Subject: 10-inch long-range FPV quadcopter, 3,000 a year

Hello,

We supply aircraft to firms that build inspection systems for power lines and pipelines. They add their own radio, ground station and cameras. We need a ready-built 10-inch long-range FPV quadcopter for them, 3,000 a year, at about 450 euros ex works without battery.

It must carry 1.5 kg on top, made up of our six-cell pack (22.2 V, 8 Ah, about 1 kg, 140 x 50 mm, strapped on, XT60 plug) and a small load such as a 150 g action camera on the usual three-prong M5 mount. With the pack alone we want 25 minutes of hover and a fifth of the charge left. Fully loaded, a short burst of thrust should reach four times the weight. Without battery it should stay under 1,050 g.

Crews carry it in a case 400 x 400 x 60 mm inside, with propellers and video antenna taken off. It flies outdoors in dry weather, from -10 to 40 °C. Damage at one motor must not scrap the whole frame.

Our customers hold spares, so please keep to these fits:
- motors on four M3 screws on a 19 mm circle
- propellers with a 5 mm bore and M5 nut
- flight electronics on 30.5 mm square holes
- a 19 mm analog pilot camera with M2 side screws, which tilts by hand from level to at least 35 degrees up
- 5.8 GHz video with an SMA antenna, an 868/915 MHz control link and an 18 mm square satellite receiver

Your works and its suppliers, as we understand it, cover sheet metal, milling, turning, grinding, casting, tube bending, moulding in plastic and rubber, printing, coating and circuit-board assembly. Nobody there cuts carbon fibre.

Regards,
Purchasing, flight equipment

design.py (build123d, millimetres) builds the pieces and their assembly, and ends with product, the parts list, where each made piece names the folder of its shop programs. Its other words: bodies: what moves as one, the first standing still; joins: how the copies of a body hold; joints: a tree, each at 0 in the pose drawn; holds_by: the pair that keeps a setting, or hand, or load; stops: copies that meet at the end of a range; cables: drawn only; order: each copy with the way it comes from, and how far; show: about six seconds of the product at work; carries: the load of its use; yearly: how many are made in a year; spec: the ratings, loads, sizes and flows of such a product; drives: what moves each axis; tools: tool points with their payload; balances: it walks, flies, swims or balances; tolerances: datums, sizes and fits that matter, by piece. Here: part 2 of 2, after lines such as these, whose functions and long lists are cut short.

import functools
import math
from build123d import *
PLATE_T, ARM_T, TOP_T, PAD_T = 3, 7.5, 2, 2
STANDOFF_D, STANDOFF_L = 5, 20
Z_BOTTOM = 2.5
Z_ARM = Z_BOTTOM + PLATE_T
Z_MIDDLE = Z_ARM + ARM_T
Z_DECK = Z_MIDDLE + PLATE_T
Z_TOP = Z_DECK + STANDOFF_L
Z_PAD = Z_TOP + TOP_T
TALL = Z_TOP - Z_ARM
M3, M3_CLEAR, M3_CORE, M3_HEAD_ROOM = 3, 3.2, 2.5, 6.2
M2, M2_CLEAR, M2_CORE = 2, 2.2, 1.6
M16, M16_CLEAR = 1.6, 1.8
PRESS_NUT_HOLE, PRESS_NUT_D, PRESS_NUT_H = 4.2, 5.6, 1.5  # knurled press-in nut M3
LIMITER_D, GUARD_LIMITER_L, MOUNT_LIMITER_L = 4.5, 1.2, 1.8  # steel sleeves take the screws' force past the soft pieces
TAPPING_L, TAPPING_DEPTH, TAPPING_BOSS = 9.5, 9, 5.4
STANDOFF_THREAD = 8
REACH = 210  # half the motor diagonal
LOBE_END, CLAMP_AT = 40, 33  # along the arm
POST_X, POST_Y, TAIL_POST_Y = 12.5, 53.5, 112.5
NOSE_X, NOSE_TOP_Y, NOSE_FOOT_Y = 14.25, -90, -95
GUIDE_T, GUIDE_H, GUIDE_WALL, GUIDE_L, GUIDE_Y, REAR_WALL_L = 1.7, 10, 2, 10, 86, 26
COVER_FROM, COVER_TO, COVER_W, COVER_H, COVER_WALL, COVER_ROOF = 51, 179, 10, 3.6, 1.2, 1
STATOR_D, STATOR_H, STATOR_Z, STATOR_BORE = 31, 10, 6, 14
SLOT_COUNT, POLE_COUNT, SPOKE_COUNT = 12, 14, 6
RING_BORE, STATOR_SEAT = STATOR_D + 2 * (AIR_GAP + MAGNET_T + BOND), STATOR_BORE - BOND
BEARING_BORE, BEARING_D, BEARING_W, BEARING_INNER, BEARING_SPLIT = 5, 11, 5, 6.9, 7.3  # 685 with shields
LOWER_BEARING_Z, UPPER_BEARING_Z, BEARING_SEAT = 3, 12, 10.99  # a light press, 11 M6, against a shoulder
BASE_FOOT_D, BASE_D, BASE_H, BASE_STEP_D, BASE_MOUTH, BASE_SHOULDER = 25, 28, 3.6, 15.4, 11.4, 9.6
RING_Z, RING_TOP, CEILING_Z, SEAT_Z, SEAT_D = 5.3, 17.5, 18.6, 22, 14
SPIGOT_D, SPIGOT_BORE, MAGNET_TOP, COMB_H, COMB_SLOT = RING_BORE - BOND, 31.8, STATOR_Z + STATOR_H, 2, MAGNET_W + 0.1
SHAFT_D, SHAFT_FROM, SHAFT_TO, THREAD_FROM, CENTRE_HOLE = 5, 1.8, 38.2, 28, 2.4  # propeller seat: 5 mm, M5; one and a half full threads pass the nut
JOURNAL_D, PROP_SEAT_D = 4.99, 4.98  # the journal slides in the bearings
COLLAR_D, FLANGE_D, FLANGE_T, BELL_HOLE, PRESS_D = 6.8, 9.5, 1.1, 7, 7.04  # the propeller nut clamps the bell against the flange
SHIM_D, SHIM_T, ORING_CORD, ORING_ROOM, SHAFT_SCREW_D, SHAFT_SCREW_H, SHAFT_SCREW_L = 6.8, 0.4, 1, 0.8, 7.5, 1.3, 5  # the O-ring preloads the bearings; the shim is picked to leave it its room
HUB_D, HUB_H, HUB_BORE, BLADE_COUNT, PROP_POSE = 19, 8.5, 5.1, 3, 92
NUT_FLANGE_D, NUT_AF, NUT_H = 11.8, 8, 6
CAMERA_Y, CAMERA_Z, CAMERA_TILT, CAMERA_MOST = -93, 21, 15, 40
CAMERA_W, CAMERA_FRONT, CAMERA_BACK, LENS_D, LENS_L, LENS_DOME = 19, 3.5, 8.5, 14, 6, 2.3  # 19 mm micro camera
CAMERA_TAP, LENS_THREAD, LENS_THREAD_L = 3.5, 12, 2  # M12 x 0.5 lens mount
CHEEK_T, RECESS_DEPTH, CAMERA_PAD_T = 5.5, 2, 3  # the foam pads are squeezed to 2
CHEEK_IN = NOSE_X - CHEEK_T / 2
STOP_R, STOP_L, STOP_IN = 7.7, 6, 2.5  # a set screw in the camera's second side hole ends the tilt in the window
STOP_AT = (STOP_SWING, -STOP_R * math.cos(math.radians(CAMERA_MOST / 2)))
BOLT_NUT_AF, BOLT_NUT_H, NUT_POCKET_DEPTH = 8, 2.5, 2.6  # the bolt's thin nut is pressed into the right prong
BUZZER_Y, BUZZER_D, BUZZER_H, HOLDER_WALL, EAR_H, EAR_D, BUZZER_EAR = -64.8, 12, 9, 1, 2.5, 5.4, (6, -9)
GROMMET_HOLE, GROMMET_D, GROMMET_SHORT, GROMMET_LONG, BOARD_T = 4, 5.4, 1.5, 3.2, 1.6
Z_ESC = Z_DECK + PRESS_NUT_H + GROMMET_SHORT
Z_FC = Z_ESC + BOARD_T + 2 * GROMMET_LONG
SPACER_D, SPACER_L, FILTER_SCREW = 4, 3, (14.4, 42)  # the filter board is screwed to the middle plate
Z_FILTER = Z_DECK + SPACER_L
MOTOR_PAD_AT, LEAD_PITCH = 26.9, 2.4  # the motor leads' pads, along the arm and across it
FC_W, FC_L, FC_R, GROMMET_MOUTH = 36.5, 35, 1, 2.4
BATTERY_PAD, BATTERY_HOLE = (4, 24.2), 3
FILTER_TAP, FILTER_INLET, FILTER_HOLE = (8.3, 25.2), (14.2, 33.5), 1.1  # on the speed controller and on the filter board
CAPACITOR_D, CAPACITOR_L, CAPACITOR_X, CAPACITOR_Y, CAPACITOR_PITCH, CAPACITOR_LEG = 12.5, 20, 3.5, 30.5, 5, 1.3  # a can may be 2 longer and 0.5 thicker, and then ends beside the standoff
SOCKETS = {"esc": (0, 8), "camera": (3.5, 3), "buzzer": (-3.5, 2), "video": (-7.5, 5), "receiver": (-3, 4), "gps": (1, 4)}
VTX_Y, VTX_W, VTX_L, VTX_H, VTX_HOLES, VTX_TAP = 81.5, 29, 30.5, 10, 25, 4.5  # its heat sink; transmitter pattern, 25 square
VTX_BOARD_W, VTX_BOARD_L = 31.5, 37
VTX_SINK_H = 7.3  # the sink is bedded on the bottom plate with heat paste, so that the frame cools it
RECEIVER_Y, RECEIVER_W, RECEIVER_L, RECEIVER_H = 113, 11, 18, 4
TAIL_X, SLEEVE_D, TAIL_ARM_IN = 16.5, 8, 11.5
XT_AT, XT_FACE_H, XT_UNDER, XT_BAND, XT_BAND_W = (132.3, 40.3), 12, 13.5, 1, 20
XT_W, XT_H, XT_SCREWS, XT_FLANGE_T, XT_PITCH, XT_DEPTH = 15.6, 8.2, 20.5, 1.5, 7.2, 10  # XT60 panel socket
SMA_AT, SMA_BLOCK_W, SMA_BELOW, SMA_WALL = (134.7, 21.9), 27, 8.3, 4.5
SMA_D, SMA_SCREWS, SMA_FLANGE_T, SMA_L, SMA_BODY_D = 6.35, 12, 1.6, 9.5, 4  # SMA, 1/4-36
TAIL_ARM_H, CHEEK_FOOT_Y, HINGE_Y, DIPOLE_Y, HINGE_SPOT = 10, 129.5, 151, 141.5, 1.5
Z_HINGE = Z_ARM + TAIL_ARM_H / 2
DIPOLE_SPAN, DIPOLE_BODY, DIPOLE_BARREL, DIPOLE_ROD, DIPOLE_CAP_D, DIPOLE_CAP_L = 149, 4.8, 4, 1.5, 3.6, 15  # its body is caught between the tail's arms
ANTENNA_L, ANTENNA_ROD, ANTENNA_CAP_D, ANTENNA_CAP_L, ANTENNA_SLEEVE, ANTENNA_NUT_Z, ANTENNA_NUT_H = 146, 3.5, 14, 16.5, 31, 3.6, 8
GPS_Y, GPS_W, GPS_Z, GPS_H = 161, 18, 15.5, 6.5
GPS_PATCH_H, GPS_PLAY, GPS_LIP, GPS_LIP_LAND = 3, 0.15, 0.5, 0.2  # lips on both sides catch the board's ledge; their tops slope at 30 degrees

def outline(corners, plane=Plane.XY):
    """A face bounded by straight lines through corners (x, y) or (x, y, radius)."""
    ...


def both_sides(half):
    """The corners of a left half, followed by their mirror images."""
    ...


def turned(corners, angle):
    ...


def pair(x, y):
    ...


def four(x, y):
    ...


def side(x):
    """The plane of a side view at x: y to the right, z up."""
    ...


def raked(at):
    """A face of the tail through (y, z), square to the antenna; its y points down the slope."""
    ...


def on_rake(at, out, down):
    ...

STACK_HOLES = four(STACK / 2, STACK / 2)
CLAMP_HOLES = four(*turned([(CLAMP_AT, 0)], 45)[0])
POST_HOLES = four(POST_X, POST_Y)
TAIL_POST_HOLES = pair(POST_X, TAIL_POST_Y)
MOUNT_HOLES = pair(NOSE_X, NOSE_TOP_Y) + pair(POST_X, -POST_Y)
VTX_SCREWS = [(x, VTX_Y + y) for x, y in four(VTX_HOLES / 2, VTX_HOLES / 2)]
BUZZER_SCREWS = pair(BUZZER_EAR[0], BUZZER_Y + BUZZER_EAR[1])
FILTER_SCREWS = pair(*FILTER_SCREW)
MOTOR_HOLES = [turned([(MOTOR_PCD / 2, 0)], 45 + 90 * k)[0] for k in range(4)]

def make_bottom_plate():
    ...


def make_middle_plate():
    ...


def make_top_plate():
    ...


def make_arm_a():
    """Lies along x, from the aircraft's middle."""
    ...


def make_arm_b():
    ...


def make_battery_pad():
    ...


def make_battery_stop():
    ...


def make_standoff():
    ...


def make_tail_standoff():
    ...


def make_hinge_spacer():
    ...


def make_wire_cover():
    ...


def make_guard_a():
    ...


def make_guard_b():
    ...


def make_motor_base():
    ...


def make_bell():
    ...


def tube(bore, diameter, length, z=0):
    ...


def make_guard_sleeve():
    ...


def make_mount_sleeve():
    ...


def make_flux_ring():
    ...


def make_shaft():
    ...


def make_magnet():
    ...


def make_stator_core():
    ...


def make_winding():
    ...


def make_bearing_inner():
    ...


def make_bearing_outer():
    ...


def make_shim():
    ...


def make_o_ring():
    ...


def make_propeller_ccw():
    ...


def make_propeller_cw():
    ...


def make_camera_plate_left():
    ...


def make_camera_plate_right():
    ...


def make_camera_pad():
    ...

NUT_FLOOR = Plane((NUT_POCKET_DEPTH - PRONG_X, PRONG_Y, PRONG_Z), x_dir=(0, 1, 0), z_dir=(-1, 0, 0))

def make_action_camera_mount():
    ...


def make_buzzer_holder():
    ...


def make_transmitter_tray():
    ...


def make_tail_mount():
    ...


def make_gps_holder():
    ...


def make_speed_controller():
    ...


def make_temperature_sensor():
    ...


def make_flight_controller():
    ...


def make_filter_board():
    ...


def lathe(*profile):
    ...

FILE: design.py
def screw(d, length, head_d, head_h, key, dome=0.0):
    """The head bears on z = 0; dome is the height of its rounded part."""
    with BuildPart() as part:
        with BuildSketch(Plane.XZ):
            with BuildLine():
                Polyline((key * 0.65, head_h), (0, head_h), (0, -length), (d * 0.38, -length), (d / 2, d * 0.12 - length), (d / 2, 0), (head_d / 2, 0), (head_d / 2, head_h - dome))
                if dome:
                    RadiusArc((head_d / 2, head_h - dome), (key * 0.65, head_h), -head_d / 2)
                else:
                    Line((head_d / 2, head_h), (key * 0.65, head_h))
            make_face()
        revolve()
        with BuildSketch(Plane.XY.offset(head_h)):
            RegularPolygon(key / 2, 6, major_radius=False)
        extrude(amount=-0.6 * head_h, mode=Mode.SUBTRACT)
    return part.part


def make_button_screw(length):
    return screw(M3, length, 5.7, 1.65, 2, 1.4)


def make_set_screw():
    with BuildPart() as part:
        add(lathe((0, -STOP_L), (0.7, -STOP_L), (M2 / 2, 0.3 - STOP_L), (M2 / 2, 0), (0, 0)))
        with BuildSketch():
            RegularPolygon(0.45, 6, major_radius=False)
        extrude(amount=-1.5, mode=Mode.SUBTRACT)
    return part.part


PAN_HEAD, SUNK_HEAD = [(1.1, 0), (2.1, 0), (2.1, 1.06), (1.4, 1.83), (0, 1.83)], [(1.1, -1.1), (2.1, -0.1), (2.1, 0), (0, 0)]


def make_tapping_screw(head):
    with BuildPart() as part:
        add(lathe((0, -TAPPING_L), (0.2, -TAPPING_L), (1.1, 1.76 - TAPPING_L), *head))
        with Locations((0, 0, head[-1][1])):
            Box(2, 0.5, 2, mode=Mode.SUBTRACT)
            Box(0.5, 2, 2, mode=Mode.SUBTRACT)
    return part.part


def nut(d, across, height, z=0):
    with BuildPart() as part:
        with BuildSketch(Plane.XY.offset(z)):
            RegularPolygon(across / 2, 6, major_radius=False)
        extrude(amount=height)
        corner, bevel = across * 0.58, across * 0.06
        add(lathe((d / 2, z), (across / 2 - 0.01, z), (corner, z + bevel), (corner, z + height - bevel), (across / 2 - 0.01, z + height), (d / 2, z + height)), mode=Mode.INTERSECT)
    return part.part


def make_propeller_nut():
    with BuildPart() as part:
        add(lathe((2.5, 0), (NUT_FLANGE_D / 2, 0), (NUT_FLANGE_D / 2, 0.8), (3.8, 1.7), (3.8, NUT_H - 0.7), (3.1, NUT_H), (2.5, NUT_H)))
        add(nut(SHAFT_D, NUT_AF, 3.9, 0.6))
    return part.part


def make_lock_nut():
    with BuildPart() as part:
        add(nut(M2, 4, 1.6))
        add(lathe((M2 / 2, 1.6), (1.9, 1.6), (1.6, 2.2), (M2 / 2, 2.2)))
    return part.part


def make_press_nut():
    shank = PRESS_NUT_HOLE / 2 + 0.02  # its knurl, 4.7 over the teeth, cuts its own splines in the plate
    return lathe((M3 / 2, -PRESS_NUT_H), (shank, -PRESS_NUT_H), (shank, 0), (PRESS_NUT_D / 2, 0), (PRESS_NUT_D / 2, PRESS_NUT_H), (M3 / 2, PRESS_NUT_H))


def make_grommet():
    """The board lies from z = 0 up, under the long flange."""
    rim, neck, top = GROMMET_D / 2, GROMMET_HOLE / 2, BOARD_T + GROMMET_LONG
    return lathe((1.52, -GROMMET_SHORT), (rim - 0.4, -GROMMET_SHORT), (rim, -0.6), (rim, 0), (neck, 0), (neck, BOARD_T), (rim, BOARD_T), (rim - 0.3, top), (1.52, top))


def make_camera():
    """Looks along -y; its pivot is the x axis."""
    with BuildPart() as camera:
        with Locations((0, (CAMERA_BACK - CAMERA_FRONT) / 2)):
            Box(CAMERA_W, CAMERA_FRONT + CAMERA_BACK, CAMERA_W)
        fillet(camera.edges().filter_by(Axis.Y), 1)
        with Locations((0, CAMERA_BACK + 1, 6.5)):
            Box(7, 2, 3.5)  # socket
        with Locations(side(CAMERA_W / 2), side(-CAMERA_W / 2) * Rot(0, 180, 0)):
            Hole(M2 / 2, CAMERA_TAP)
        with Locations(*on_both_sides(CAMERA_W / 2, *STOP_AT)):
            Hole(M2 / 2, STOP_IN)
        with Locations(Plane.XZ.offset(CAMERA_FRONT)):
            Hole(LENS_THREAD / 2, LENS_THREAD_L)
    return camera.part


def make_camera_lens():
    with BuildPart() as lens:
        with BuildSketch():
            with BuildLine():
                front = -CAMERA_FRONT - LENS_L
                Polyline((0, front - LENS_DOME), (0, LENS_THREAD_L - CAMERA_FRONT), (LENS_THREAD / 2, LENS_THREAD_L - CAMERA_FRONT), (LENS_THREAD / 2, -CAMERA_FRONT - 1.5),
                         (LENS_D / 2, -CAMERA_FRONT - 1.5), (LENS_D / 2, front), (LENS_D / 2 - 0.7, front))
                TangentArc((0, front - LENS_DOME), (LENS_D / 2 - 0.7, front), tangent=(1, 0))
            make_face()
        revolve(axis=Axis.Y)
    return lens.part


def make_buzzer():
    return lathe((0, 0), (BUZZER_D / 2, 0), (BUZZER_D / 2, BUZZER_H - 0.3), (BUZZER_D / 2 - 0.3, BUZZER_H), (1, BUZZER_H), (1, BUZZER_H - 1), (0, BUZZER_H - 1))


def make_transmitter():
    """A finned sink below, the board with its shield and four screws above."""
    sink, top, end = VTX_SINK_H, VTX_H - 2, VTX_BOARD_L - VTX_L / 2
    with BuildPart() as unit:
        with BuildSketch():
            RectangleRounded(VTX_W, VTX_L, 2.5)
        extrude(amount=sink)
        with GridLocations(2.8, 0, 7, 1):
            Box(1.6, VTX_L, 9, mode=Mode.SUBTRACT)
        extrude(outline(both_sides([(VTX_BOARD_W / 2, -VTX_L / 2, 2.5), (VTX_BOARD_W / 2, VTX_L / 2, 2.5), (5, VTX_L / 2, 1), (5, end, 1)]), Plane.XY.offset(sink)), top - sink)
        with Locations((0, 0, top)):
            Box(19, 20, 2, align=(Align.CENTER, Align.CENTER, Align.MIN))
            with Locations(*four(VTX_HOLES / 2, VTX_HOLES / 2)):
                Cylinder(1.5, 1.4, align=(Align.CENTER, Align.CENTER, Align.MIN))
            with Locations((SOCKETS["video"][0], 2.5 - VTX_L / 2), (0, end - 2.5)):
                Box(6, 4, 2, align=(Align.CENTER, Align.CENTER, Align.MIN))  # sockets for the harness and the antenna
        with Locations(*four(VTX_HOLES / 2, VTX_HOLES / 2)):
            Hole(M16 / 2, VTX_TAP)
    return unit.part


def make_receiver():
    with BuildPart() as unit:
        Box(RECEIVER_W, RECEIVER_L, RECEIVER_H, align=(Align.CENTER, Align.CENTER, Align.MIN))
        fillet(unit.edges().group_by(Axis.Z)[-1], 1)
    return unit.part


def make_gps():
    with BuildPart() as unit:
        Box(GPS_W, GPS_W, GPS_H - GPS_PATCH_H, align=(Align.CENTER, Align.CENTER, Align.MIN))
        with BuildSketch(Plane.XY.offset(GPS_H - GPS_PATCH_H)):
            RectangleRounded(GPS_W - 2 * GPS_LIP, GPS_W - 2 * GPS_LIP, 1)  # ceramic patch
        extrude(amount=GPS_PATCH_H)
        with Locations((0, 0, GPS_H)):
            Cylinder(1, 0.6)
    return unit.part


def make_capacitor():
    """Lies on z = 0 along y, with its legs bent down."""
    with BuildPart() as unit:
        with Locations(Location((0, 0, CAPACITOR_D / 2), (-90, 0, 0))):
            r = CAPACITOR_D / 2
            add(lathe((0, 0), (r - 0.5, 0), (r, 0.5), (r, 2), (r - 0.5, 2.6), (r, 3.2), (r, CAPACITOR_L - 0.5), (r - 0.5, CAPACITOR_L), (0, CAPACITOR_L)))
        for x, _ in pair(CAPACITOR_PITCH / 2, 0):
            with BuildLine():
                leg = FilletPolyline((x, 0.5, r), (x, -CAPACITOR_LEG, r), (x, -CAPACITOR_LEG, -BOARD_T - 0.3), radius=1)
            with BuildSketch(Plane((x, 0.5, r), z_dir=(0, -1, 0))):
                Circle(0.3)
            sweep(path=leg)
    return unit.part


def make_battery_socket():
    with BuildPart() as socket:
        with BuildSketch():
            SlotOverall(XT_SCREWS + 6, 6)
            RectangleRounded(XT_W + 1, XT_H + 2, 2)
        extrude(amount=XT_FLANGE_T)
        with Locations(*[(x, y, XT_FLANGE_T) for x, y in pair(XT_SCREWS / 2, 0)]):
            CounterSinkHole(1.2, 2.2, counter_sink_angle=90)
        with BuildSketch():
            RectangleRounded(XT_W, XT_H, 1)
        extrude(amount=-XT_DEPTH)
        x, y = XT_W / 2 - 0.9, XT_H / 2 - 0.8
        extrude(outline([(x, -y), (x, y), (2 - x, y), (-x, y - 2), (-x, 2 - y), (2 - x, -y)], Plane.XY.offset(XT_FLANGE_T)), -8, mode=Mode.SUBTRACT)  # keyed mouth
        with Locations(*pair(XT_PITCH / 2, 0)):
            Hole(1.75)
    return socket.part


def make_battery_pin():
    return lathe((0, 0.5), (1.3, 0.5), (1.75, 0), (1.75, -XT_DEPTH), (2.2, -XT_DEPTH), (2.2, -XT_DEPTH - 4), (1.7, -XT_DEPTH - 4), (1.7, -XT_DEPTH - 1), (0, -XT_DEPTH - 1))


def make_antenna_socket():
    with BuildPart() as socket:
        with BuildSketch():
            SlotOverall(SMA_SCREWS + 4.4, 6.6)
            with Locations(*pair(SMA_SCREWS / 2, 0)):
                Circle(1.2, mode=Mode.SUBTRACT)
        extrude(amount=SMA_FLANGE_T)
        add(lathe((0, -SMA_WALL - 2), (SMA_BODY_D / 2, -SMA_WALL - 2), (SMA_BODY_D / 2, 0), (SMA_D / 2, 0), (SMA_D / 2, SMA_L), (0, SMA_L)))
    return socket.part


def make_antenna_plug():
    with BuildPart() as plug:
        add(nut(SMA_D, 8, ANTENNA_NUT_H, ANTENNA_NUT_Z))
        add(lathe((0, SMA_L), (3.5, SMA_L), (3.5, ANTENNA_NUT_Z + ANTENNA_NUT_H), (0, ANTENNA_NUT_Z + ANTENNA_NUT_H)))
    return plug.part


def make_video_antenna():
    start, neck, cap = ANTENNA_NUT_Z + ANTENNA_NUT_H, ANTENNA_L - ANTENNA_CAP_L, ANTENNA_CAP_D / 2
    return lathe((0, start), (3, start), (2.4, ANTENNA_SLEEVE), (ANTENNA_ROD / 2, ANTENNA_SLEEVE), (ANTENNA_ROD / 2, neck - 2), (2.3, neck - 2), (2.3, neck), (cap - 0.7, neck), (cap, neck + 0.7),
                 (cap - 0.6, ANTENNA_L - 1.2), (cap - 1.8, ANTENNA_L), (0, ANTENNA_L))


def make_dipole():
    end, cap = DIPOLE_SPAN / 2, DIPOLE_CAP_D / 2
    half = [(DIPOLE_BODY / 2, TAIL_ARM_IN - 1), (DIPOLE_BARREL / 2, TAIL_ARM_IN), (DIPOLE_BARREL / 2, TAIL_X), (DIPOLE_ROD / 2, TAIL_X + 0.5), (DIPOLE_ROD / 2, end - DIPOLE_CAP_L), (cap, end - DIPOLE_CAP_L + 0.5), (cap, end - 3), (cap - 0.7, end), (0, end)]
    return lathe(*[(r, -z) for r, z in reversed(half)], *half)


# ---- Places
# rotor, direction of its arm, way of turning (1: anticlockwise from above), hand of the arm and guard
ROTORS = [("front left", -45, 1, -1), ("front right", -135, -1, 1), ("rear right", 135, 1, -1), ("rear left", 45, -1, 1)]
MOTORS = [Rot(0, 0, angle) * Pos(REACH, 0, Z_MIDDLE) for _, angle, _, _ in ROTORS]
CAMERA = Pos(0, CAMERA_Y, CAMERA_Z) * Rot(-CAMERA_TILT, 0, 0)
XT, SMA = raked(XT_AT).location, raked(SMA_AT).location
UNDER, LEFTWARD, RIGHTWARD = Rot(180, 0, 0), Rot(0, 90, 0), Rot(0, -90, 0)


def at(points, z):
    return [Pos(x, y, z) for x, y in points]


def on_both_sides(x, y, z):
    return [Pos(x, y, z) * LEFTWARD, Pos(-x, y, z) * RIGHTWARD]


def copies(piece, places):
    return [place * piece for place in places]


def on_motors(piece, *places):
    return [motor * place * piece for motor in MOTORS for place in places or [Pos()]]


def arms(hand, place):
    return [Rot(0, 0, angle) * place for _, angle, _, h in ROTORS if h == hand]


def poles(first):
    return [Rot(0, 0, 360 / POLE_COUNT * k) for k in range(first, POLE_COUNT, 2)]


def propellers(way):
    return [Pos(motor.position) * Pos(0, 0, SEAT_Z) * Rot(0, 0, way * PROP_POSE) for motor, rotor in zip(MOTORS, ROTORS) if rotor[2] == way]


if __name__ == "__main__":
    short_screw, small_screw = make_button_screw(8), screw(M2, 8, 3.5, 1.3, 1.3, 0.9)
    bearing_seats = Pos(0, 0, LOWER_BEARING_Z), Pos(0, 0, UPPER_BEARING_Z)
    assembly = Compound(children=[
        Pos(0, 0, Z_BOTTOM) * make_bottom_plate(),  # Bottom plate-1
        *copies(make_arm_a(), arms(1, Pos(0, 0, Z_ARM))),  # Arm A
        *copies(make_arm_b(), arms(-1, Pos(0, 0, Z_ARM))),  # Arm B
        Pos(0, 0, Z_MIDDLE) * make_middle_plate(),  # Middle plate-1
        *copies(make_press_nut(), at(STACK_HOLES + CLAMP_HOLES, Z_DECK)),  # Press nut
        *copies(make_button_screw(16), [p * UNDER for p in at(CLAMP_HOLES, Z_BOTTOM)]),  # Clamp screw
        *copies(make_button_screw(30), [p * UNDER for p in at(STACK_HOLES, Z_BOTTOM)]),  # Stack screw
        *copies(make_button_screw(20), [p * UNDER for p in at(POST_HOLES, Z_BOTTOM)]),  # Root screw
        *copies(make_standoff(), at(POST_HOLES, Z_DECK)),  # Standoff
        *copies(make_tail_standoff(), at(TAIL_POST_HOLES, Z_ARM)),  # Tail standoff
        *copies(short_screw, [p * UNDER for p in at(pair(NOSE_X, NOSE_FOOT_Y) + TAIL_POST_HOLES, Z_BOTTOM)]),  # Frame screw
        *copies(short_screw, at(MOUNT_HOLES, Z_PAD + MOUNT_LIMITER_L) + at(pair(POST_X, POST_Y), Z_PAD) + at(TAIL_POST_HOLES, Z_PAD + GUIDE_T)),  # Frame screw
        *copies(short_screw, on_both_sides(TAIL_X - HINGE_SPOT, HINGE_Y, Z_HINGE)),  # Frame screw
        Pos(0, 0, Z_TOP) * make_top_plate(),  # Top plate-1
        Pos(0, 0, Z_PAD) * make_battery_pad(),  # Battery pad-1
        Pos(0, 0, Z_PAD) * make_battery_stop(),  # Battery stop-1
        Pos() * make_action_camera_mount(),  # Action camera mount-1
        NUT_FLOOR.location * nut(5, BOLT_NUT_AF, BOLT_NUT_H),  # Action camera nut-1
        *copies(make_mount_sleeve(), at(MOUNT_HOLES, Z_PAD)),  # Mount sleeve
        *copies(make_wire_cover(), [Rot(0, 0, angle) * Pos(COVER_FROM, 0, Z_MIDDLE) for _, angle, _, _ in ROTORS]),  # Wire cover
        *copies(make_guard_a(), arms(1, Pos(REACH, 0))),  # Arm guard A
        *copies(make_guard_b(), arms(-1, Pos(REACH, 0))),  # Arm guard B

        *on_motors(make_guard_sleeve(), *at(MOTOR_HOLES, -ARM_T - GUARD_LIMITER_L)),  # Guard sleeve
        *on_motors(make_button_screw(12), *[p * UNDER for p in at(MOTOR_HOLES, -ARM_T - GUARD_LIMITER_L)]),  # Motor screw, thread lock
        *on_motors(make_motor_base()),  # Motor base
        *on_motors(make_stator_core()),  # Stator core
        *on_motors(make_winding()),  # Stator winding
        *on_motors(make_bearing_outer(), *bearing_seats),  # Bearing outer ring
        *on_motors(make_bearing_inner(), *bearing_seats),  # Bearing inner ring
        *on_motors(make_bell()),  # Rotor bell
        *on_motors(make_flux_ring()),  # Rotor flux ring
        *on_motors(make_magnet(), *poles(0)),  # Rotor magnet north
        *on_motors(make_magnet(), *poles(1)),  # Rotor magnet south
        *on_motors(make_shaft()),  # Motor shaft
        *on_motors(make_shim(), Pos(0, 0, SHAFT_FROM + ORING_ROOM)),  # Shaft washer
        *on_motors(make_o_ring(), Pos(0, 0, SHAFT_FROM + ORING_ROOM / 2)),  # Shaft O-ring
        *on_motors(screw(M3, SHAFT_SCREW_L, SHAFT_SCREW_D, SHAFT_SCREW_H, 2), Pos(0, 0, SHAFT_FROM) * UNDER),  # Shaft screw, thread lock
        *copies(make_propeller_ccw(), propellers(1)),  # Propeller CCW
        *copies(make_propeller_cw(), propellers(-1)),  # Propeller CW
        *on_motors(make_propeller_nut(), Pos(0, 0, SEAT_Z + HUB_H)),  # Propeller nut
        Pos() * make_camera_plate_left(),  # Camera plate left-1
        Pos() * make_camera_plate_right(),  # Camera plate right-1
        *copies(make_camera_pad(), [p * Rot(0, 0, 90) for p in on_both_sides(CHEEK_IN - CAMERA_PAD_T, CAMERA_Y, CAMERA_Z)]),  # Camera pad
        CAMERA * make_camera(),  # Camera-1
        CAMERA * make_camera_lens(),  # Camera lens-1
        *copies(small_screw, on_both_sides(CHEEK_IN + CHEEK_T - RECESS_DEPTH, CAMERA_Y, CAMERA_Z)),  # Camera screw, nylon patch
        *copies(make_set_screw(), [CAMERA * p for p in on_both_sides(CAMERA_W / 2 - STOP_IN + STOP_L, *STOP_AT)]),  # Camera stop screw
        Pos(0, BUZZER_Y, Z_ARM) * make_buzzer_holder(),  # Buzzer holder-1
        Pos(0, BUZZER_Y, Z_ARM) * make_buzzer(),  # Buzzer-1
        *copies(small_screw, [p * UNDER for p in at(BUZZER_SCREWS, Z_BOTTOM)]),  # Buzzer screw
        *copies(make_lock_nut(), at(BUZZER_SCREWS, Z_ARM + EAR_H)),  # Buzzer nut
        Pos(0, 0, Z_ESC) * make_speed_controller(),  # Speed controller board-1
        Pos(0, 0, Z_ESC + BOARD_T) * make_temperature_sensor(),  # Temperature sensor-1
        Pos(0, 0, Z_FC) * make_flight_controller(),  # Flight controller board-1
        Pos(0, 0, Z_FILTER) * make_filter_board(),  # Filter board-1
        Pos(CAPACITOR_X, CAPACITOR_Y, Z_FILTER + BOARD_T) * make_capacitor(),  # Capacitor-1
        *copies(tube(M2_CLEAR, SPACER_D, SPACER_L), at(FILTER_SCREWS, Z_DECK)),  # Filter spacer
        *copies(small_screw, at(FILTER_SCREWS, Z_FILTER + BOARD_T)),  # Filter screw, nylon patch
        *copies(make_grommet(), at(STACK_HOLES, Z_ESC) + [p * UNDER for p in at(STACK_HOLES, Z_FC + BOARD_T)]),  # Grommet
        *copies(nut(M3, 5.5, 2.4), at(STACK_HOLES, Z_FC + BOARD_T + GROMMET_SHORT)),  # Stack nut
        Pos(0, VTX_Y, Z_ARM) * make_transmitter_tray(),  # Transmitter tray-1
        Pos(0, VTX_Y, Z_ARM) * make_transmitter(),  # Video transmitter-1
        *copies(screw(M16, 6, 3, 1.6, 1.5), [p * UNDER for p in at(VTX_SCREWS, Z_BOTTOM)]),  # Transmitter screw
        Pos(0, RECEIVER_Y, Z_ARM) * make_receiver(),  # Control receiver-1
        Pos() * make_tail_mount(),  # Tail mount-1
        XT * make_battery_socket(),  # Battery socket-1
        *copies(make_battery_pin(), [XT * p for p in at(pair(XT_PITCH / 2, 0), 0)]),  # Battery socket pin
        SMA * make_antenna_socket(),  # Antenna socket-1
        *copies(make_tapping_screw(SUNK_HEAD), [XT * p for p in at(pair(XT_SCREWS / 2, 0), XT_FLANGE_T)]),  # Battery socket screw
        *copies(make_tapping_screw(PAN_HEAD), [SMA * p for p in at(pair(SMA_SCREWS / 2, 0), SMA_FLANGE_T)]),  # Antenna socket screw
        SMA * make_antenna_plug(),  # Video antenna plug-1
        SMA * make_video_antenna(),  # Video antenna-1
        Pos(0, DIPOLE_Y, Z_HINGE) * LEFTWARD * make_dipole(),  # Dipole antenna-1
        Pos() * make_gps_holder(),  # GPS holder-1
        Pos(-TAIL_ARM_IN, HINGE_Y, Z_HINGE) * LEFTWARD * make_hinge_spacer(),  # Hinge spacer-1
        Pos(0, GPS_Y, GPS_Z) * make_gps(),  # GPS receiver-1
    ])


# ---- Product
def named(piece, *numbers):
    return [f"{piece}-{n}" for n in numbers]


def thread(male, d, pitch, start, end):
    return {"male": male, "d": d, "pitch": pitch, "from": list(start), "to": list(end)}


def made(folder, material, finish, **more):
    return {"folder": folder, "material": material, "finish": finish, **more}


def bought(name, material, finish, grams, **more):
    return {"bought": name, "material": material, "finish": finish, "grams": grams, **more}


def put(names, way=None, travel=30):
    return {"put": names, **({"from": list(way), "travel": travel} if way else {})}


def standoff_threads(length):
    return [thread(False, M3, 0.5, (0, 0, 0), (0, 0, STANDOFF_THREAD)), thread(False, M3, 0.5, (0, 0, length), (0, 0, length - STANDOFF_THREAD))]


def cable(d, finish, points, first="frame"):
    """A lead through points; at each it follows the circle through that point and its neighbours."""
    points = [Vector(p) for p in points]
    legs = [b - a for a, b in zip(points, points[1:])]
    ways = [(a / a.length ** 2 + b / b.length ** 2).normalized() for a, b in zip(legs[:1] + legs, legs + legs[-1:])]
    return {"d": d, "finish": finish, "through": [[first if k == 0 else "frame", [round(v, 2) for v in p], [round(v, 3) for v in way]] for k, (p, way) in enumerate(zip(points, ways))]}


WIRE_D, WIRE = 0.8, {"red": "#c4222a rubber", "black": "black rubber", "yellow": "#d8c22c rubber", "white": "#dcdcdc rubber", "grey": "#8a8a8a rubber"}


def harness(colours, points, first="frame"):
    """Thin wires side by side at 1 mm pitch, from right to left."""
    return [cable(WIRE_D, WIRE[colour], [(x + k - (len(colours) - 1) / 2, y, z) for x, y, z in points], first) for k, colour in enumerate(colours)]


UP, DOWN, LEFT, RIGHT, AFT, AHEAD = (0, 0, 1), (0, 0, -1), (1, 0, 0), (-1, 0, 0), (0, 1, 0), (0, -1, 0)
OUTWARD = tuple(raked(XT_AT).z_dir)
GRAPHITE, BLACK_TPU, LIME_TPU, BLUE = "#38383a anodised", "#333334 plastic", "#c4e21c plastic", "#3c4d6b"
ALLOY = "aluminium 7075-T6"  # also for plates and arms: the shop has no carbon fibre laminate, and this is as stiff
SHAFT_STEEL, RING_STEEL = "alloy steel 42CrMo4", "mild steel S235"  # the shaft's bar comes quenched and tempered
STATOR_UNIT = "wound stator 3110 for brushless outrunner motor, 900 KV, 12 slots, sensorless"
CAMERA_UNIT = "analog FPV camera 19 mm, 2.1 mm lens, 5 V 0.6 W"
LENS_MOUNT = (0, -CAMERA_FRONT, 0), (0, LENS_THREAD_L - CAMERA_FRONT, 0)
SOCKET_UNIT = "XT60E1-M panel connector with 12 AWG leads, 60 A, for a 22.2 V 8 Ah battery"
ANTENNA_UNIT = "5.8 GHz antenna 145 mm with SMA plug"
SMALL_SCREW = bought("button head socket screw M2 x 8", "steel", "blackened steel", 0.2, threads=[thread(True, M2, 0.4, (0, 0, 0), (0, 0, -8))])
ARMS, GUARDS = [[f"{piece} {copy}" for copy in ("B-1", "A-1", "B-2", "A-2")] for piece in ("Arm", "Arm guard")]
PROPELLERS = ["Propeller CCW-1", "Propeller CW-1", "Propeller CCW-2", "Propeller CW-2"]


def magnets(n):
    each = POLE_COUNT // 2
    return [copy for pole in ("north", "south") for copy in named(f"Rotor magnet {pole}", *range(each * (n - 1) + 1, each * n + 1))]


def rotor(n):
    return [f"{piece}-{n}" for piece in ("Rotor bell", "Rotor flux ring", "Motor shaft", "Shaft washer", "Shaft O-ring", "Shaft screw, thread lock", "Propeller nut")] \
        + named("Bearing inner ring", 2 * n - 1, 2 * n) + magnets(n) + [PROPELLERS[n - 1]]


def motor_joins(n):
    return [[f"Stator core-{n}", f"Motor base-{n}", "glue"], [f"Rotor flux ring-{n}", f"Rotor bell-{n}", "glue"], [f"Motor shaft-{n}", f"Rotor bell-{n}", "press"],
            *[[ring, f"Motor base-{n}", "press"] for ring in named("Bearing outer ring", 2 * n - 1, 2 * n)], *[[magnet, f"Rotor flux ring-{n}", "glue"] for magnet in magnets(n)],
            [f"Wire cover-{n}", ARMS[n - 1], "glue"]]  # foam tape, which peels off


def motor_steps(n):
    """Each rotor is balanced to G6.3 with epoxy putty under the bell before it goes into its motor.
    With the bearings' play pressed out, the shaft's end is gauged from the lower inner ring, and the shim is picked to suit."""
    return [{"group": f"rotor {n}", "steps": [put([f"Rotor bell-{n}"]), put([f"Motor shaft-{n}"], DOWN, 25), put([f"Rotor flux ring-{n}"], DOWN, 20), put(magnets(n), DOWN, 20)]},
            {"group": f"motor {n}", "steps": [
                put([f"Motor base-{n}"]), put([f"Bearing outer ring-{2 * n - 1}", f"Bearing inner ring-{2 * n - 1}"], DOWN, 12),
                put([f"Bearing outer ring-{2 * n}", f"Bearing inner ring-{2 * n}"], UP, 10), put([f"Stator core-{n}", f"Stator winding-{n}"], UP, 18),
                put([f"@rotor {n}"], UP, 22), put([f"Shaft washer-{n}"], DOWN, 8), put([f"Shaft O-ring-{n}"], DOWN, 8), put([f"Shaft screw, thread lock-{n}"], DOWN, 12)]},
            put([f"@motor {n}"], UP, 20), put([GUARDS[n - 1]], DOWN, 15), *[put(named(piece, *range(4 * n - 3, 4 * n + 1)), DOWN, 20) for piece in ("Guard sleeve", "Motor screw, thread lock")]]


LEAD_D, BATTERY_LEAD_D, FILTER_LEAD_D = 2.2, 4.2, 1.7  # 18, 12 and 20 AWG silicone wire
Z_LEAD, Z_ESC_TOP, Z_FC_TOP, SOCKET_AXIS = Z_MIDDLE + LEAD_D / 2 + 0.1, Z_ESC + BOARD_T, Z_FC + BOARD_T, 1.5
MOTOR_LEAD = [(REACH - 11, Z_MIDDLE + 3.1), (REACH - 15, Z_MIDDLE + 2), (REACH - 22, Z_LEAD), (COVER_TO + 3, Z_LEAD), (COVER_TO - 5, Z_LEAD), (COVER_FROM + 6, Z_LEAD), (COVER_FROM, Z_LEAD),
              (COVER_FROM - 5, Z_LEAD + 0.8), (LOBE_END, 18.2), (CLAMP_AT + 1.5, Z_ESC_TOP + 0.3), (MOTOR_PAD_AT + 2.5, Z_ESC_TOP + LEAD_D / 2), (MOTOR_PAD_AT - 1, Z_ESC_TOP + LEAD_D / 2)]
SOCKET_X = {name: x for name, (x, _) in SOCKETS.items()}
FRONT, REAR = -FC_L / 2, FC_L / 2
ABOVE, BELOW, Z_VTX_SOCKET = Z_FC_TOP + SOCKET_AXIS, Z_FC - SOCKET_AXIS, Z_ARM + VTX_H - 1
LEAD_BEND = 10.5


def battery_lead(hand):
    """From the socket's pin over the transmitter, down between the arms' roots, and up through the speed controller."""
    (x, y), pin = BATTERY_PAD, XT_PITCH / 2
    bend = [(x, y + LEAD_BEND + u, Z_ESC + v) for angle in (90, 67.5, 45, 22.5, 0) for u, v in turned([(-LEAD_BEND, 0)], angle)]
    run = [*[on_rake(XT_AT, -XT_DEPTH - out, 0) for out in (4, 7)], (108.5, 24.8), (95, 24.2), (77, 24), (65, 20.8), (55, 15), (45, 10)]
    return [(hand * x, y, z) for x, y, z in [(pin, *point) for point in run] + bend]


def filter_lead(hand):
    """An arch from hole to hole, leaning away from the capacitor."""
    start, end, lean = Vector(*FILTER_TAP, Z_ESC_TOP), Vector(*FILTER_INLET, Z_FILTER + BOARD_T), Vector(1.1, -0.8, 5)
    arch = [(start + end) / 2 + (start - end) / 2 * u + lean * v for angle in range(0, 181, 30) for u, v in turned([(1, 0)], angle)]
    return [(hand * p.X, p.Y, p.Z) for p in arch]


def stack_wire(k):
    """Pin k to pin k; as the sockets face each other, the wires cross over in their bend."""
    x, middle = k - (SOCKETS["esc"][1] - 1) / 2, (Z_ESC_TOP + Z_FC) / 2
    bend = [(x * across, y - 25 - WIRE_D * k, middle + z) for angle, across in ((90, 1), (45, 0.8), (0, 0), (-45, -0.8), (-90, -1)) for y, z in turned([(-3, 0)], angle)]
    return [(x, -19, Z_ESC_TOP + SOCKET_AXIS), (x, -21.5, Z_ESC_TOP + 1.2), *bend, (-x, -21.5, Z_FC - 1.2), (-x, FRONT, BELOW)]


product = {
    "name": "10-inch long-range FPV quadcopter",
    "yearly": 3000,
    "pieces": {
        "Bottom plate": made("bottom_plate", ALLOY, GRAPHITE),
        "Middle plate": made("middle_plate", ALLOY, GRAPHITE),
        "Top plate": made("top_plate", ALLOY, GRAPHITE),
        "Arm A": made("arm_a", ALLOY, GRAPHITE),
        "Arm B": made("arm_b", ALLOY, GRAPHITE),
        "Standoff": made("standoff", "aluminium 6061-T6", "black anodised", threads=standoff_threads(STANDOFF_L)),
        "Tail standoff": made("tail_standoff", "aluminium 6061-T6", "black anodised", threads=standoff_threads(TALL)),
        "Hinge spacer": made("hinge_spacer", "aluminium 6061-T6", "black anodised", threads=standoff_threads(2 * TAIL_ARM_IN)),
        "Battery pad": made("battery_pad", "rubber EPDM", "#3d3d3e rubber"),
        "Battery stop": made("battery_stop", "PA6-GF30", "#434345 plastic"),
        "Guard sleeve": made("guard_sleeve", "stainless steel 303", "stainless steel"),
        "Mount sleeve": made("mount_sleeve", "stainless steel 303", "stainless steel"),
        "Camera pad": made("camera_pad", "foam", "#3d3d3e rubber"),
        "Wire cover": made("wire_cover", "PC", "#55555a plastic"),
        "Arm guard A": made("guard_a", "TPU", LIME_TPU),
        "Arm guard B": made("guard_b", "TPU", LIME_TPU),
        "Action camera mount": made("action_camera_mount", "TPU", BLACK_TPU),
        "Buzzer holder": made("buzzer_holder", "TPU", BLACK_TPU),
        "Transmitter tray": made("transmitter_tray", "TPU", BLACK_TPU),
        "Tail mount": made("tail_mount", "TPU", BLACK_TPU),
        "GPS holder": made("gps_holder", "TPU", BLACK_TPU),
        "Camera plate left": made("camera_plate_left", ALLOY, "black anodised"),
        "Camera plate right": made("camera_plate_right", ALLOY, "black anodised"),
        "Motor base": made("motor_base", ALLOY, f"{BLUE} anodised"),
        "Rotor bell": made("bell", ALLOY, f"{BLUE} anodised"),
        "Rotor flux ring": made("flux_ring", RING_STEEL, f"{BLUE} paint"),
        "Motor shaft": made("shaft", SHAFT_STEEL, "nickel"),
        "Propeller CCW": made("propeller_ccw", "PA6-GF30", "#434345 plastic"),
        "Propeller CW": made("propeller_cw", "PA6-GF30", "#434345 plastic"),
        "Speed controller board": made("speed_controller", "FR4", "green"),
        "Flight controller board": made("flight_controller", "FR4", "green"),
        "Filter board": made("filter_board", "FR4", "black"),
        "Stator core": bought(STATOR_UNIT, "silicon steel", "#4f6f66 paint", 26),
        "Stator winding": bought(STATOR_UNIT, "copper", "copper", 18),
        **{f"Rotor magnet {pole}": bought(f"arc magnet N52H 10 x 6 x 1.1, {pole} pole inside", "neodymium", "nickel", 0.5) for pole in ("north", "south")},
        "Bearing outer ring": {"bought": "BEARING 685"},
        "Bearing inner ring": {"bought": "BEARING 685"},
        "Shaft washer": bought("brass shim 5 x 6.8 x 0.4, picked from a set of 0.3 to 0.8 in steps of 0.1", "brass", "brass", 0.05),
        "Shaft O-ring": {"bought": "ORING 5x1"},
        "Shaft screw, thread lock": bought("wafer head socket screw M3 x 5", "steel", "blackened steel", 0.6, threads=[thread(True, M3, 0.5, (0, 0, 0), (0, 0, -SHAFT_SCREW_L))]),
        "Propeller nut": bought("flanged nylon-insert lock nut M5, low form, 6 high", "steel", "zinc steel", 2, threads=[thread(False, SHAFT_D, 0.8, (0, 0, 0), (0, 0, NUT_H))]),
        "Press nut": bought("press-in nut M3 with knurled shank", "steel", "blackened steel", 0.3, threads=[thread(False, M3, 0.5, (0, 0, -PRESS_NUT_H), (0, 0, PRESS_NUT_H))]),
        # every screw that goes into metal without a lock nut or patch is set with medium thread lock
        "Clamp screw": {"bought": "ISO7380 M3x16"},
        "Stack screw": {"bought": "ISO7380 M3x30"},
        "Root screw": {"bought": "ISO7380 M3x20"},
        "Frame screw": {"bought": "ISO7380 M3x8"},
        "Motor screw, thread lock": {"bought": "ISO7380 M3x12"},
        "Camera screw, nylon patch": SMALL_SCREW,
        "Camera stop screw": {"bought": "ISO4026 M2x6"},
        "Action camera nut": {"bought": "ISO4035 M5", "finish": "blackened steel"},
        "Filter screw, nylon patch": SMALL_SCREW,
        "Filter spacer": bought("round spacer M2 x 3, bore 2.2, outside 4, nylon", "PA6", "black plastic", 0.03),
        "Buzzer screw": SMALL_SCREW,
        "Buzzer nut": {"bought": "ISO10511 M2", "finish": "blackened steel"},
        "Transmitter screw": {"bought": "ISO4762 M1.6x6"},
        "Antenna socket screw": {"bought": "TAPPING 2.2x9.5", "finish": "blackened steel"},
        "Battery socket screw": bought("countersunk tapping screw ST2.2 x 9.5, ISO 7050", "steel", "blackened steel", 0.25, threads=[thread(True, 2.2, -0.8, (0, 0, -1.1), (0, 0, -TAPPING_L))]),
        "Stack nut": bought("nylon hexagon nut M3", "PA6", "white plastic", 0.05, threads=[thread(False, M3, 0.5, (0, 0, 0), (0, 0, 2.4))]),  # its tight thread locks it
        "Grommet": bought("silicone damping grommet M3 for 4 mm holes", "silicone", "dark grey rubber", 0.1),
        "Camera": bought(CAMERA_UNIT, "ABS", "#252526 plastic", 5,
                         threads=[thread(False, M2, 0.4, (s * CAMERA_W / 2, *hole), (s * (CAMERA_W / 2 - deep), *hole)) for s in (1, -1) for hole, deep in (((0, 0), CAMERA_TAP), (STOP_AT, STOP_IN))]
                         + [thread(False, LENS_THREAD, 0.5, *LENS_MOUNT)]),
        "Camera lens": bought(CAMERA_UNIT, "glass", "#303032 plastic", 3, threads=[thread(True, LENS_THREAD, 0.5, *LENS_MOUNT[::-1])]),
        "Buzzer": bought("active buzzer 12 x 9 with leads and plug, 5 V 0.15 W", "PBT", "#4a4e52 plastic", 2),
        "Video transmitter": bought("5.8 GHz video transmitter 1.6 W RF with heat sink, 7 to 34 V", "aluminium", "black anodised", 16.5,
                                    threads=[thread(False, M16, 0.35, (x, y, 0), (x, y, VTX_TAP)) for x, y in four(VTX_HOLES / 2, VTX_HOLES / 2)]),
        "Control receiver": bought("868/915 MHz control receiver in shrink sleeve, 5 V 0.5 W", "FR4", "black plastic", 1.5),
        "GPS receiver": bought("satellite receiver 18 x 18 with patch antenna, 5 V 0.2 W", "ceramic", "#55534f plastic", 6),
        "Capacitor": bought("electrolytic capacitor 1000 uF 35 V, low ESR, 12.5 x 20", "aluminium", "aluminium", 4),
        "Temperature sensor": bought("NTC thermistor 10 kohm, 2 x 1.25 mm, for soldering to a board", "ceramic", "#2b2b2c plastic", 0.01),
        "Battery socket": bought(SOCKET_UNIT, "PA6", "#1c1c1c plastic", 2),
        "Battery socket pin": bought(SOCKET_UNIT, "brass", "gold", 1.2),
        "Antenna socket": bought("SMA flange socket with coaxial pigtail", "brass", "gold", 4, threads=[thread(True, SMA_D, 0.706, (0, 0, SMA_L), (0, 0, SMA_FLANGE_T + 0.5))]),
        "Video antenna plug": bought(ANTENNA_UNIT, "brass", "gold", 2.5, threads=[thread(False, SMA_D, 0.706, (0, 0, ANTENNA_NUT_Z), (0, 0, SMA_L))]),
        "Video antenna": bought(ANTENNA_UNIT, "PC", "#2b2b2c plastic", 8),
        "Dipole antenna": bought("868/915 MHz T dipole antenna with coaxial lead", "PC", "#2b2b2c plastic", 3.5),
    },
    "bodies": {"frame": [], **{f"{name} rotor": rotor(n) for n, (name, *_) in enumerate(ROTORS, 1)}, "camera": ["Camera-1", "Camera lens-1", *named("Camera screw, nylon patch", 1, 2), *named("Camera stop screw", 1, 2)]},
    "joins": [*[join for n in (1, 2, 3, 4) for join in motor_joins(n)],
              *[[press_nut, "Middle plate-1", "press"] for press_nut in named("Press nut", *range(1, 9))],
              ["Battery pad-1", "Top plate-1", "glue"], ["Control receiver-1", "Bottom plate-1", "glue"],  # double-sided tape
              ["Camera pad-1", "Camera plate left-1", "glue"], ["Camera pad-2", "Camera plate right-1", "glue"],  # self-adhesive
              ["Temperature sensor-1", "Speed controller board-1", "solder"],
              ["Capacitor-1", "Filter board-1", "solder"], ["Capacitor-1", "Filter board-1", "glue"],  # its can is bedded in silicone
              ["Buzzer-1", "Buzzer holder-1", "press"], ["Action camera nut-1", "Action camera mount-1", "press"],
              ["Dipole antenna-1", "Tail mount-1", "snap"], ["GPS receiver-1", "GPS holder-1", "snap"],
              ["Hinge spacer-1", "GPS holder-1", "press"]],  # with its two screws eased the holder can be tilted; it is set level once
    "joints": [*[{"name": name, "type": "hinge", "on": "frame", "moves": f"{name} rotor", "at": list(motor.position + Vector(0, 0, STATOR_Z + STATOR_H / 2)), "axis": [0, 0, way]}
                 for motor, (name, _, way, _) in zip(MOTORS, ROTORS)],
               {"name": "camera tilt", "type": "hinge", "on": "frame", "moves": "camera", "at": [0, CAMERA_Y, CAMERA_Z], "axis": [-1, 0, 0],
                "range": [-CAMERA_TILT, CAMERA_MOST - CAMERA_TILT], "holds_by": ["Camera pad-1", "Camera-1"]}],
    "stops": [{"joint": "camera tilt", "at": end, "between": ["Camera stop screw-1", "Camera plate left-1"]} for end in (-CAMERA_TILT, CAMERA_MOST - CAMERA_TILT)],
    # 0.0106 N m/A: 31 A lasting, 55 A at full throttle; 13,000 rpm under load
    "drives": [{"joint": name, "by": [f"Stator core-{n}", f"Rotor flux ring-{n}"], "rated": 0.33, "peak": 0.58, "speed": 78000} for n, (name, *_) in enumerate(ROTORS, 1)],
    "tools": [{"on": "Battery pad-1", "at": [0, 0, Z_PAD + PAD_T], "payload_kg": 1.5}],  # battery and load are strapped on by the pilot
    "balances": True,
    "tolerances": {
        "Motor base": {"general": "ISO 2768-fH", "datums": [[BASE_MOUTH / 2 + 1, 0, 0], [0, 0, UPPER_BEARING_Z + 2]],
                       "features": [*[{"at": [0, 0, z + BEARING_W / 2], "size": "JS6", "position": 0.02, "ra": 0.8} for z in (LOWER_BEARING_Z, UPPER_BEARING_Z)],
                                    {"at": [STATOR_SEAT / 2, 0, STATOR_Z + STATOR_H / 2], "size": "h6", "position": 0.02}]},
        "Motor shaft": {"general": "ISO 2768-fH",
                        "features": [{"at": [x / 2, 0, z], "size": size, "ra": 0.4} for x, z, size in ((JOURNAL_D, UPPER_BEARING_Z, "h5"), (PRESS_D, CEILING_Z + 1.5, "js5"))]},
        "Rotor bell": {"general": "ISO 2768-fH",
                       "features": [{"at": [BELL_HOLE / 2, 0, CEILING_Z + 1.5], "size": "H6"}, {"at": [SPIGOT_D / 2, 0, RING_TOP - 0.7], "size": "h6", "position": 0.02}]},
        "Rotor flux ring": {"general": "ISO 2768-fH", "features": [{"at": [RING_BORE / 2, 0, STATOR_Z + STATOR_H / 2], "size": "H7"}]},
    },

    # Rails
    #   battery, 22.2 V (25.2 full), 12 to 20 A in hover: battery socket > two 12 AWG leads > speed controller > two 20 AWG leads > filter board
    #     the flight controller reads the shunt and eases all four throttles, so that the socket carries 60 A lasting, 124 A for 5 s and 220 A for 1 s
    #     it also eases them towards hover when the speed controller's temperature sensor, read by telemetry, reaches its threshold
    #   motors, 31 A lasting and 55 A at most each: one of the speed controller's four bridges > three 18 AWG leads; the open phase tells the rotor's position
    #   battery, 0.7 A: eight-wire harness, pin 1 to pin 1 > flight controller, with the four throttle signals, current and telemetry
    #   9 V, 0.9 A of the regulator's 2 A, from the flight controller: video transmitter, four wires in a five-way plug; its pigtail goes to the antenna socket
    #     the transmitter is held at 25 mW, 1.5 W of heat, until the motors are armed
    #   5 V, 0.3 A of the regulator's 2.5 A, from the flight controller: camera (three wires), control receiver and satellite receiver (four each), buzzer (two, switched)
    #   stop: the radio disarms the motors; pulling the battery's plug cuts everything; there is no fuse, as a blown one would drop the aircraft
    # The thick leads are soldered; the harnesses end in keyed 1 mm plugs, which are not drawn
    "cables": [
        *[cable(LEAD_D, "black rubber", [(*turned([(u, k * LEAD_PITCH)], angle)[0], z) for u, z in MOTOR_LEAD]) for _, angle, _, _ in ROTORS for k in (-1, 0, 1)],
        *[cable(d, WIRE[colour], way(hand)) for d, way in ((BATTERY_LEAD_D, battery_lead), (FILTER_LEAD_D, filter_lead)) for hand, colour in ((1, "red"), (-1, "black"))],
        *[cable(WIRE_D, WIRE[colour], stack_wire(k)) for k, colour in enumerate(["red", "black", "yellow", "grey", "white", "white", "white", "white"])],
        # the camera's wires hang slack for its tilt
        *harness(["red", "black", "yellow"], [tuple((CAMERA * Pos(0, CAMERA_BACK + 2, 6.5)).position), (0, -75, 22.5), (1, -65, 18), (2.5, -54, 16.5), (SOCKET_X["camera"], -44, 21),
                                              (SOCKET_X["camera"], -35, 28.5), (SOCKET_X["camera"], FRONT - 7, ABOVE), (SOCKET_X["camera"], FRONT, ABOVE)], "camera"),
        *harness(["red", "black"], [(SOCKET_X["buzzer"], BUZZER_Y, Z_ARM + BUZZER_H), (SOCKET_X["buzzer"], BUZZER_Y + 0.5, 17), (SOCKET_X["buzzer"], -52, 25), (SOCKET_X["buzzer"], -36, 28.5),
                                    (SOCKET_X["buzzer"], FRONT - 7, ABOVE), (SOCKET_X["buzzer"], FRONT, ABOVE)]),
        # red is plus on pin 1, black is ground on pin 2; the video and satellite sockets have pin 1 on the left, and the video plug's fifth way is empty
        *harness(["white", "yellow", "black", "red"], [(SOCKET_X["video"] + 0.5, REAR, ABOVE), (-7.8, 28, ABOVE), (-9.2, 42, 28.5), (-8, 53, 22.5), (-7.9, 60, 16.2),
                                                       (SOCKET_X["video"], VTX_Y - VTX_L / 2 + 0.5, Z_VTX_SOCKET)]),
        *harness(["red", "black", "white", "yellow"], [(SOCKET_X["receiver"], REAR, BELOW), (-5, 29, 26), (-5, 45, 27.5), (-5.5, 58, 27), (-8.3, 70, 24), (-8.3, 88, 20.5), (-7.6, 99, 18), (-5.5, 106, 14),
                                                       (-3, 108, Z_ARM + RECEIVER_H)]),
        *harness(["yellow", "white", "black", "red"], [(SOCKET_X["gps"], REAR, ABOVE), (0.2, 22, 30.5), (-2.8, 30, 32), (-3, 45, 32), (-5, 60, 30), (-8.6, 76, 26), (-8.3, 94, 22.5), (-5.5, 106, 19),
                                                       (-4.5, 120, 12.5), (-3, 132, 9.5), (-1, 138.6, 12.3), (0, 143, 15.7), (0, 147, 17), (0, GPS_Y - GPS_W / 2, GPS_Z + 1.7)]),
        cable(1.8, "black rubber", [(0, VTX_Y - VTX_L / 2 + VTX_BOARD_L - 0.5, Z_VTX_SOCKET), (0, 108, 14.4), (0, 121, 13.9), *[(0, *on_rake(SMA_AT, -SMA_WALL - out, 0)) for out in (4, 2)]]),
        cable(1.2, "black rubber", [(3, RECEIVER_Y + RECEIVER_L / 2, Z_ARM + 2), (3.5, 128, Z_ARM + 2), (3.5, 135, Z_ARM + 2.8), (3.5, DIPOLE_Y - DIPOLE_BODY / 2, Z_HINGE - 0.5)]),
    ],
    "order": [
        put(["Bottom plate-1"]), *[put([arm], UP, 15) for arm in ARMS],
        {"group": "middle plate", "steps": [put(["Middle plate-1"]), put(named("Press nut", *range(1, 9)), UP, 5)]}, put(["@middle plate"], UP, 15),
        put(named("Clamp screw", 1, 2, 3, 4), DOWN, 20), put(named("Stack screw", 1, 2, 3, 4), DOWN, 35), put(named("Root screw", 1, 2, 3, 4), DOWN, 25), put(named("Standoff", 1, 2, 3, 4), UP, 20),
        put(named("Frame screw", 3, 4), DOWN, 12), put(named("Tail standoff", 1, 2), UP, 20),
        *[step for n in (1, 2, 3, 4) for step in motor_steps(n)],
        {"group": "buzzer", "steps": [put(["Buzzer holder-1"]), put(["Buzzer-1"], DOWN, 12)]}, put(["@buzzer"], UP, 35), put(named("Buzzer screw", 1, 2), DOWN, 12), put(named("Buzzer nut", 1, 2), UP, 12),
        {"group": "left cheek", "steps": [put(["Camera plate left-1"]), put(["Camera pad-1"], RIGHT, 6)]},
        {"group": "right cheek", "steps": [put(["Camera plate right-1"]), put(["Camera pad-2"], LEFT, 6)]},
        {"group": "nose", "steps": [put(["Camera-1", "Camera lens-1"]), put(["Camera stop screw-1"], LEFT, 8), put(["Camera stop screw-2"], RIGHT, 8),
                                    put(["@left cheek"], LEFT, 10), put(["@right cheek"], RIGHT, 10), put(["Camera screw, nylon patch-1"], LEFT, 12), put(["Camera screw, nylon patch-2"], RIGHT, 12)]},
        put(["@nose"], UP, 35), put(named("Frame screw", 1, 2), DOWN, 12),
        put(["Transmitter tray-1"], UP, 35), put(["Video transmitter-1"], UP, 35), put(named("Transmitter screw", 1, 2, 3, 4), DOWN, 12), put(["Control receiver-1"], UP, 35),
        {"group": "gps", "steps": [put(["GPS holder-1"]), put(["Hinge spacer-1"], LEFT, 28), put(["GPS receiver-1"], UP, 12)]},
        # the battery socket comes with its leads on, which go through the tail ahead of it
        {"group": "tail", "steps": [put(["Tail mount-1"]), put(["Battery socket-1", *named("Battery socket pin", 1, 2)], OUTWARD, 20), put(["Antenna socket-1"], OUTWARD, 20),
                                    put(named("Battery socket screw", 1, 2) + named("Antenna socket screw", 1, 2), OUTWARD, 15), put(["Dipole antenna-1"], DOWN, 12),
                                    put(["@gps"], AFT, 20), put(["Frame screw-13"], LEFT, 12), put(["Frame screw-14"], RIGHT, 12)]},
        put(["@tail"], UP, 40),
        # the speed controller goes down over the battery leads' ends; they, the motor leads and the filter's leads are soldered from above
        {"group": "speed controller", "steps": [put(["Speed controller board-1"]), put(["Temperature sensor-1"], UP, 5), put(named("Grommet", 1, 2, 3, 4), UP, 8)]}, put(["@speed controller"], UP, 25),
        {"group": "filter", "steps": [put(["Filter board-1"]), put(["Capacitor-1"], UP, 10)]},
        put(named("Filter spacer", 1, 2), UP, 10), put(["@filter"], UP, 25), put(named("Filter screw, nylon patch", 1, 2), UP, 20),
        put(named("Wire cover", 1, 2, 3, 4), UP, 10),
        {"group": "flight controller", "steps": [put(["Flight controller board-1"]), put(named("Grommet", 5, 6), AFT, 8), put(named("Grommet", 7, 8), AHEAD, 8)]}, put(["@flight controller"], UP, 20),
        put(named("Stack nut", 1, 2, 3, 4), UP, 10),
        {"group": "action camera mount", "steps": [put(["Action camera mount-1"]), put(["Action camera nut-1"], RIGHT, 6)]},
        put(["Top plate-1"], UP, 20), put(["@action camera mount"], UP, 20), put(["Battery stop-1"], UP, 20), put(named("Mount sleeve", 1, 2, 3, 4), UP, 8), put(named("Frame screw", *range(5, 13)), UP, 15), put(["Battery pad-1"], UP, 10),
        put(["Video antenna plug-1", "Video antenna-1"], OUTWARD, 15), put(PROPELLERS, UP, 25), put(named("Propeller nut", 1, 2, 3, 4), UP, 15),
    ],
    "show": [{"move": {"camera tilt": -CAMERA_TILT}, "seconds": 0.6}, {"move": {"camera tilt": CAMERA_MOST - CAMERA_TILT}, "seconds": 0.9},
             {"move": {name: 360 for name, *_ in ROTORS}, "seconds": 1.5}, {"move": {**{name: 2520 for name, *_ in ROTORS}, "camera tilt": 0}, "seconds": 3, "steady": True}],
    "carries": [{"on": ["Battery pad-1"], "newtons": 15}],
    "spec": {"grams": 860, "volts": 22.2, "watts": 270, "use": "outdoor", "celsius": [-10, 40], "rpm": 13000,  # the watts are those of hovering with the battery alone
             "loads": [*[{"on": f"Propeller nut-{n}", "newtons": 35, "way": [0, 0, 1]} for n in (1, 2, 3, 4)],  # full thrust
                       {"on": "Battery pad-1", "newtons": 89, "way": [0, 0, -1], "at": [0, 0, Z_PAD + PAD_T]}],  # the rated load at full thrust, 6 g
             "mates": [["Motor base-1", "PCD 19"], ["Motor shaft-1", "M5"], ["Speed controller board-1", "holes 30.5"]]},
}
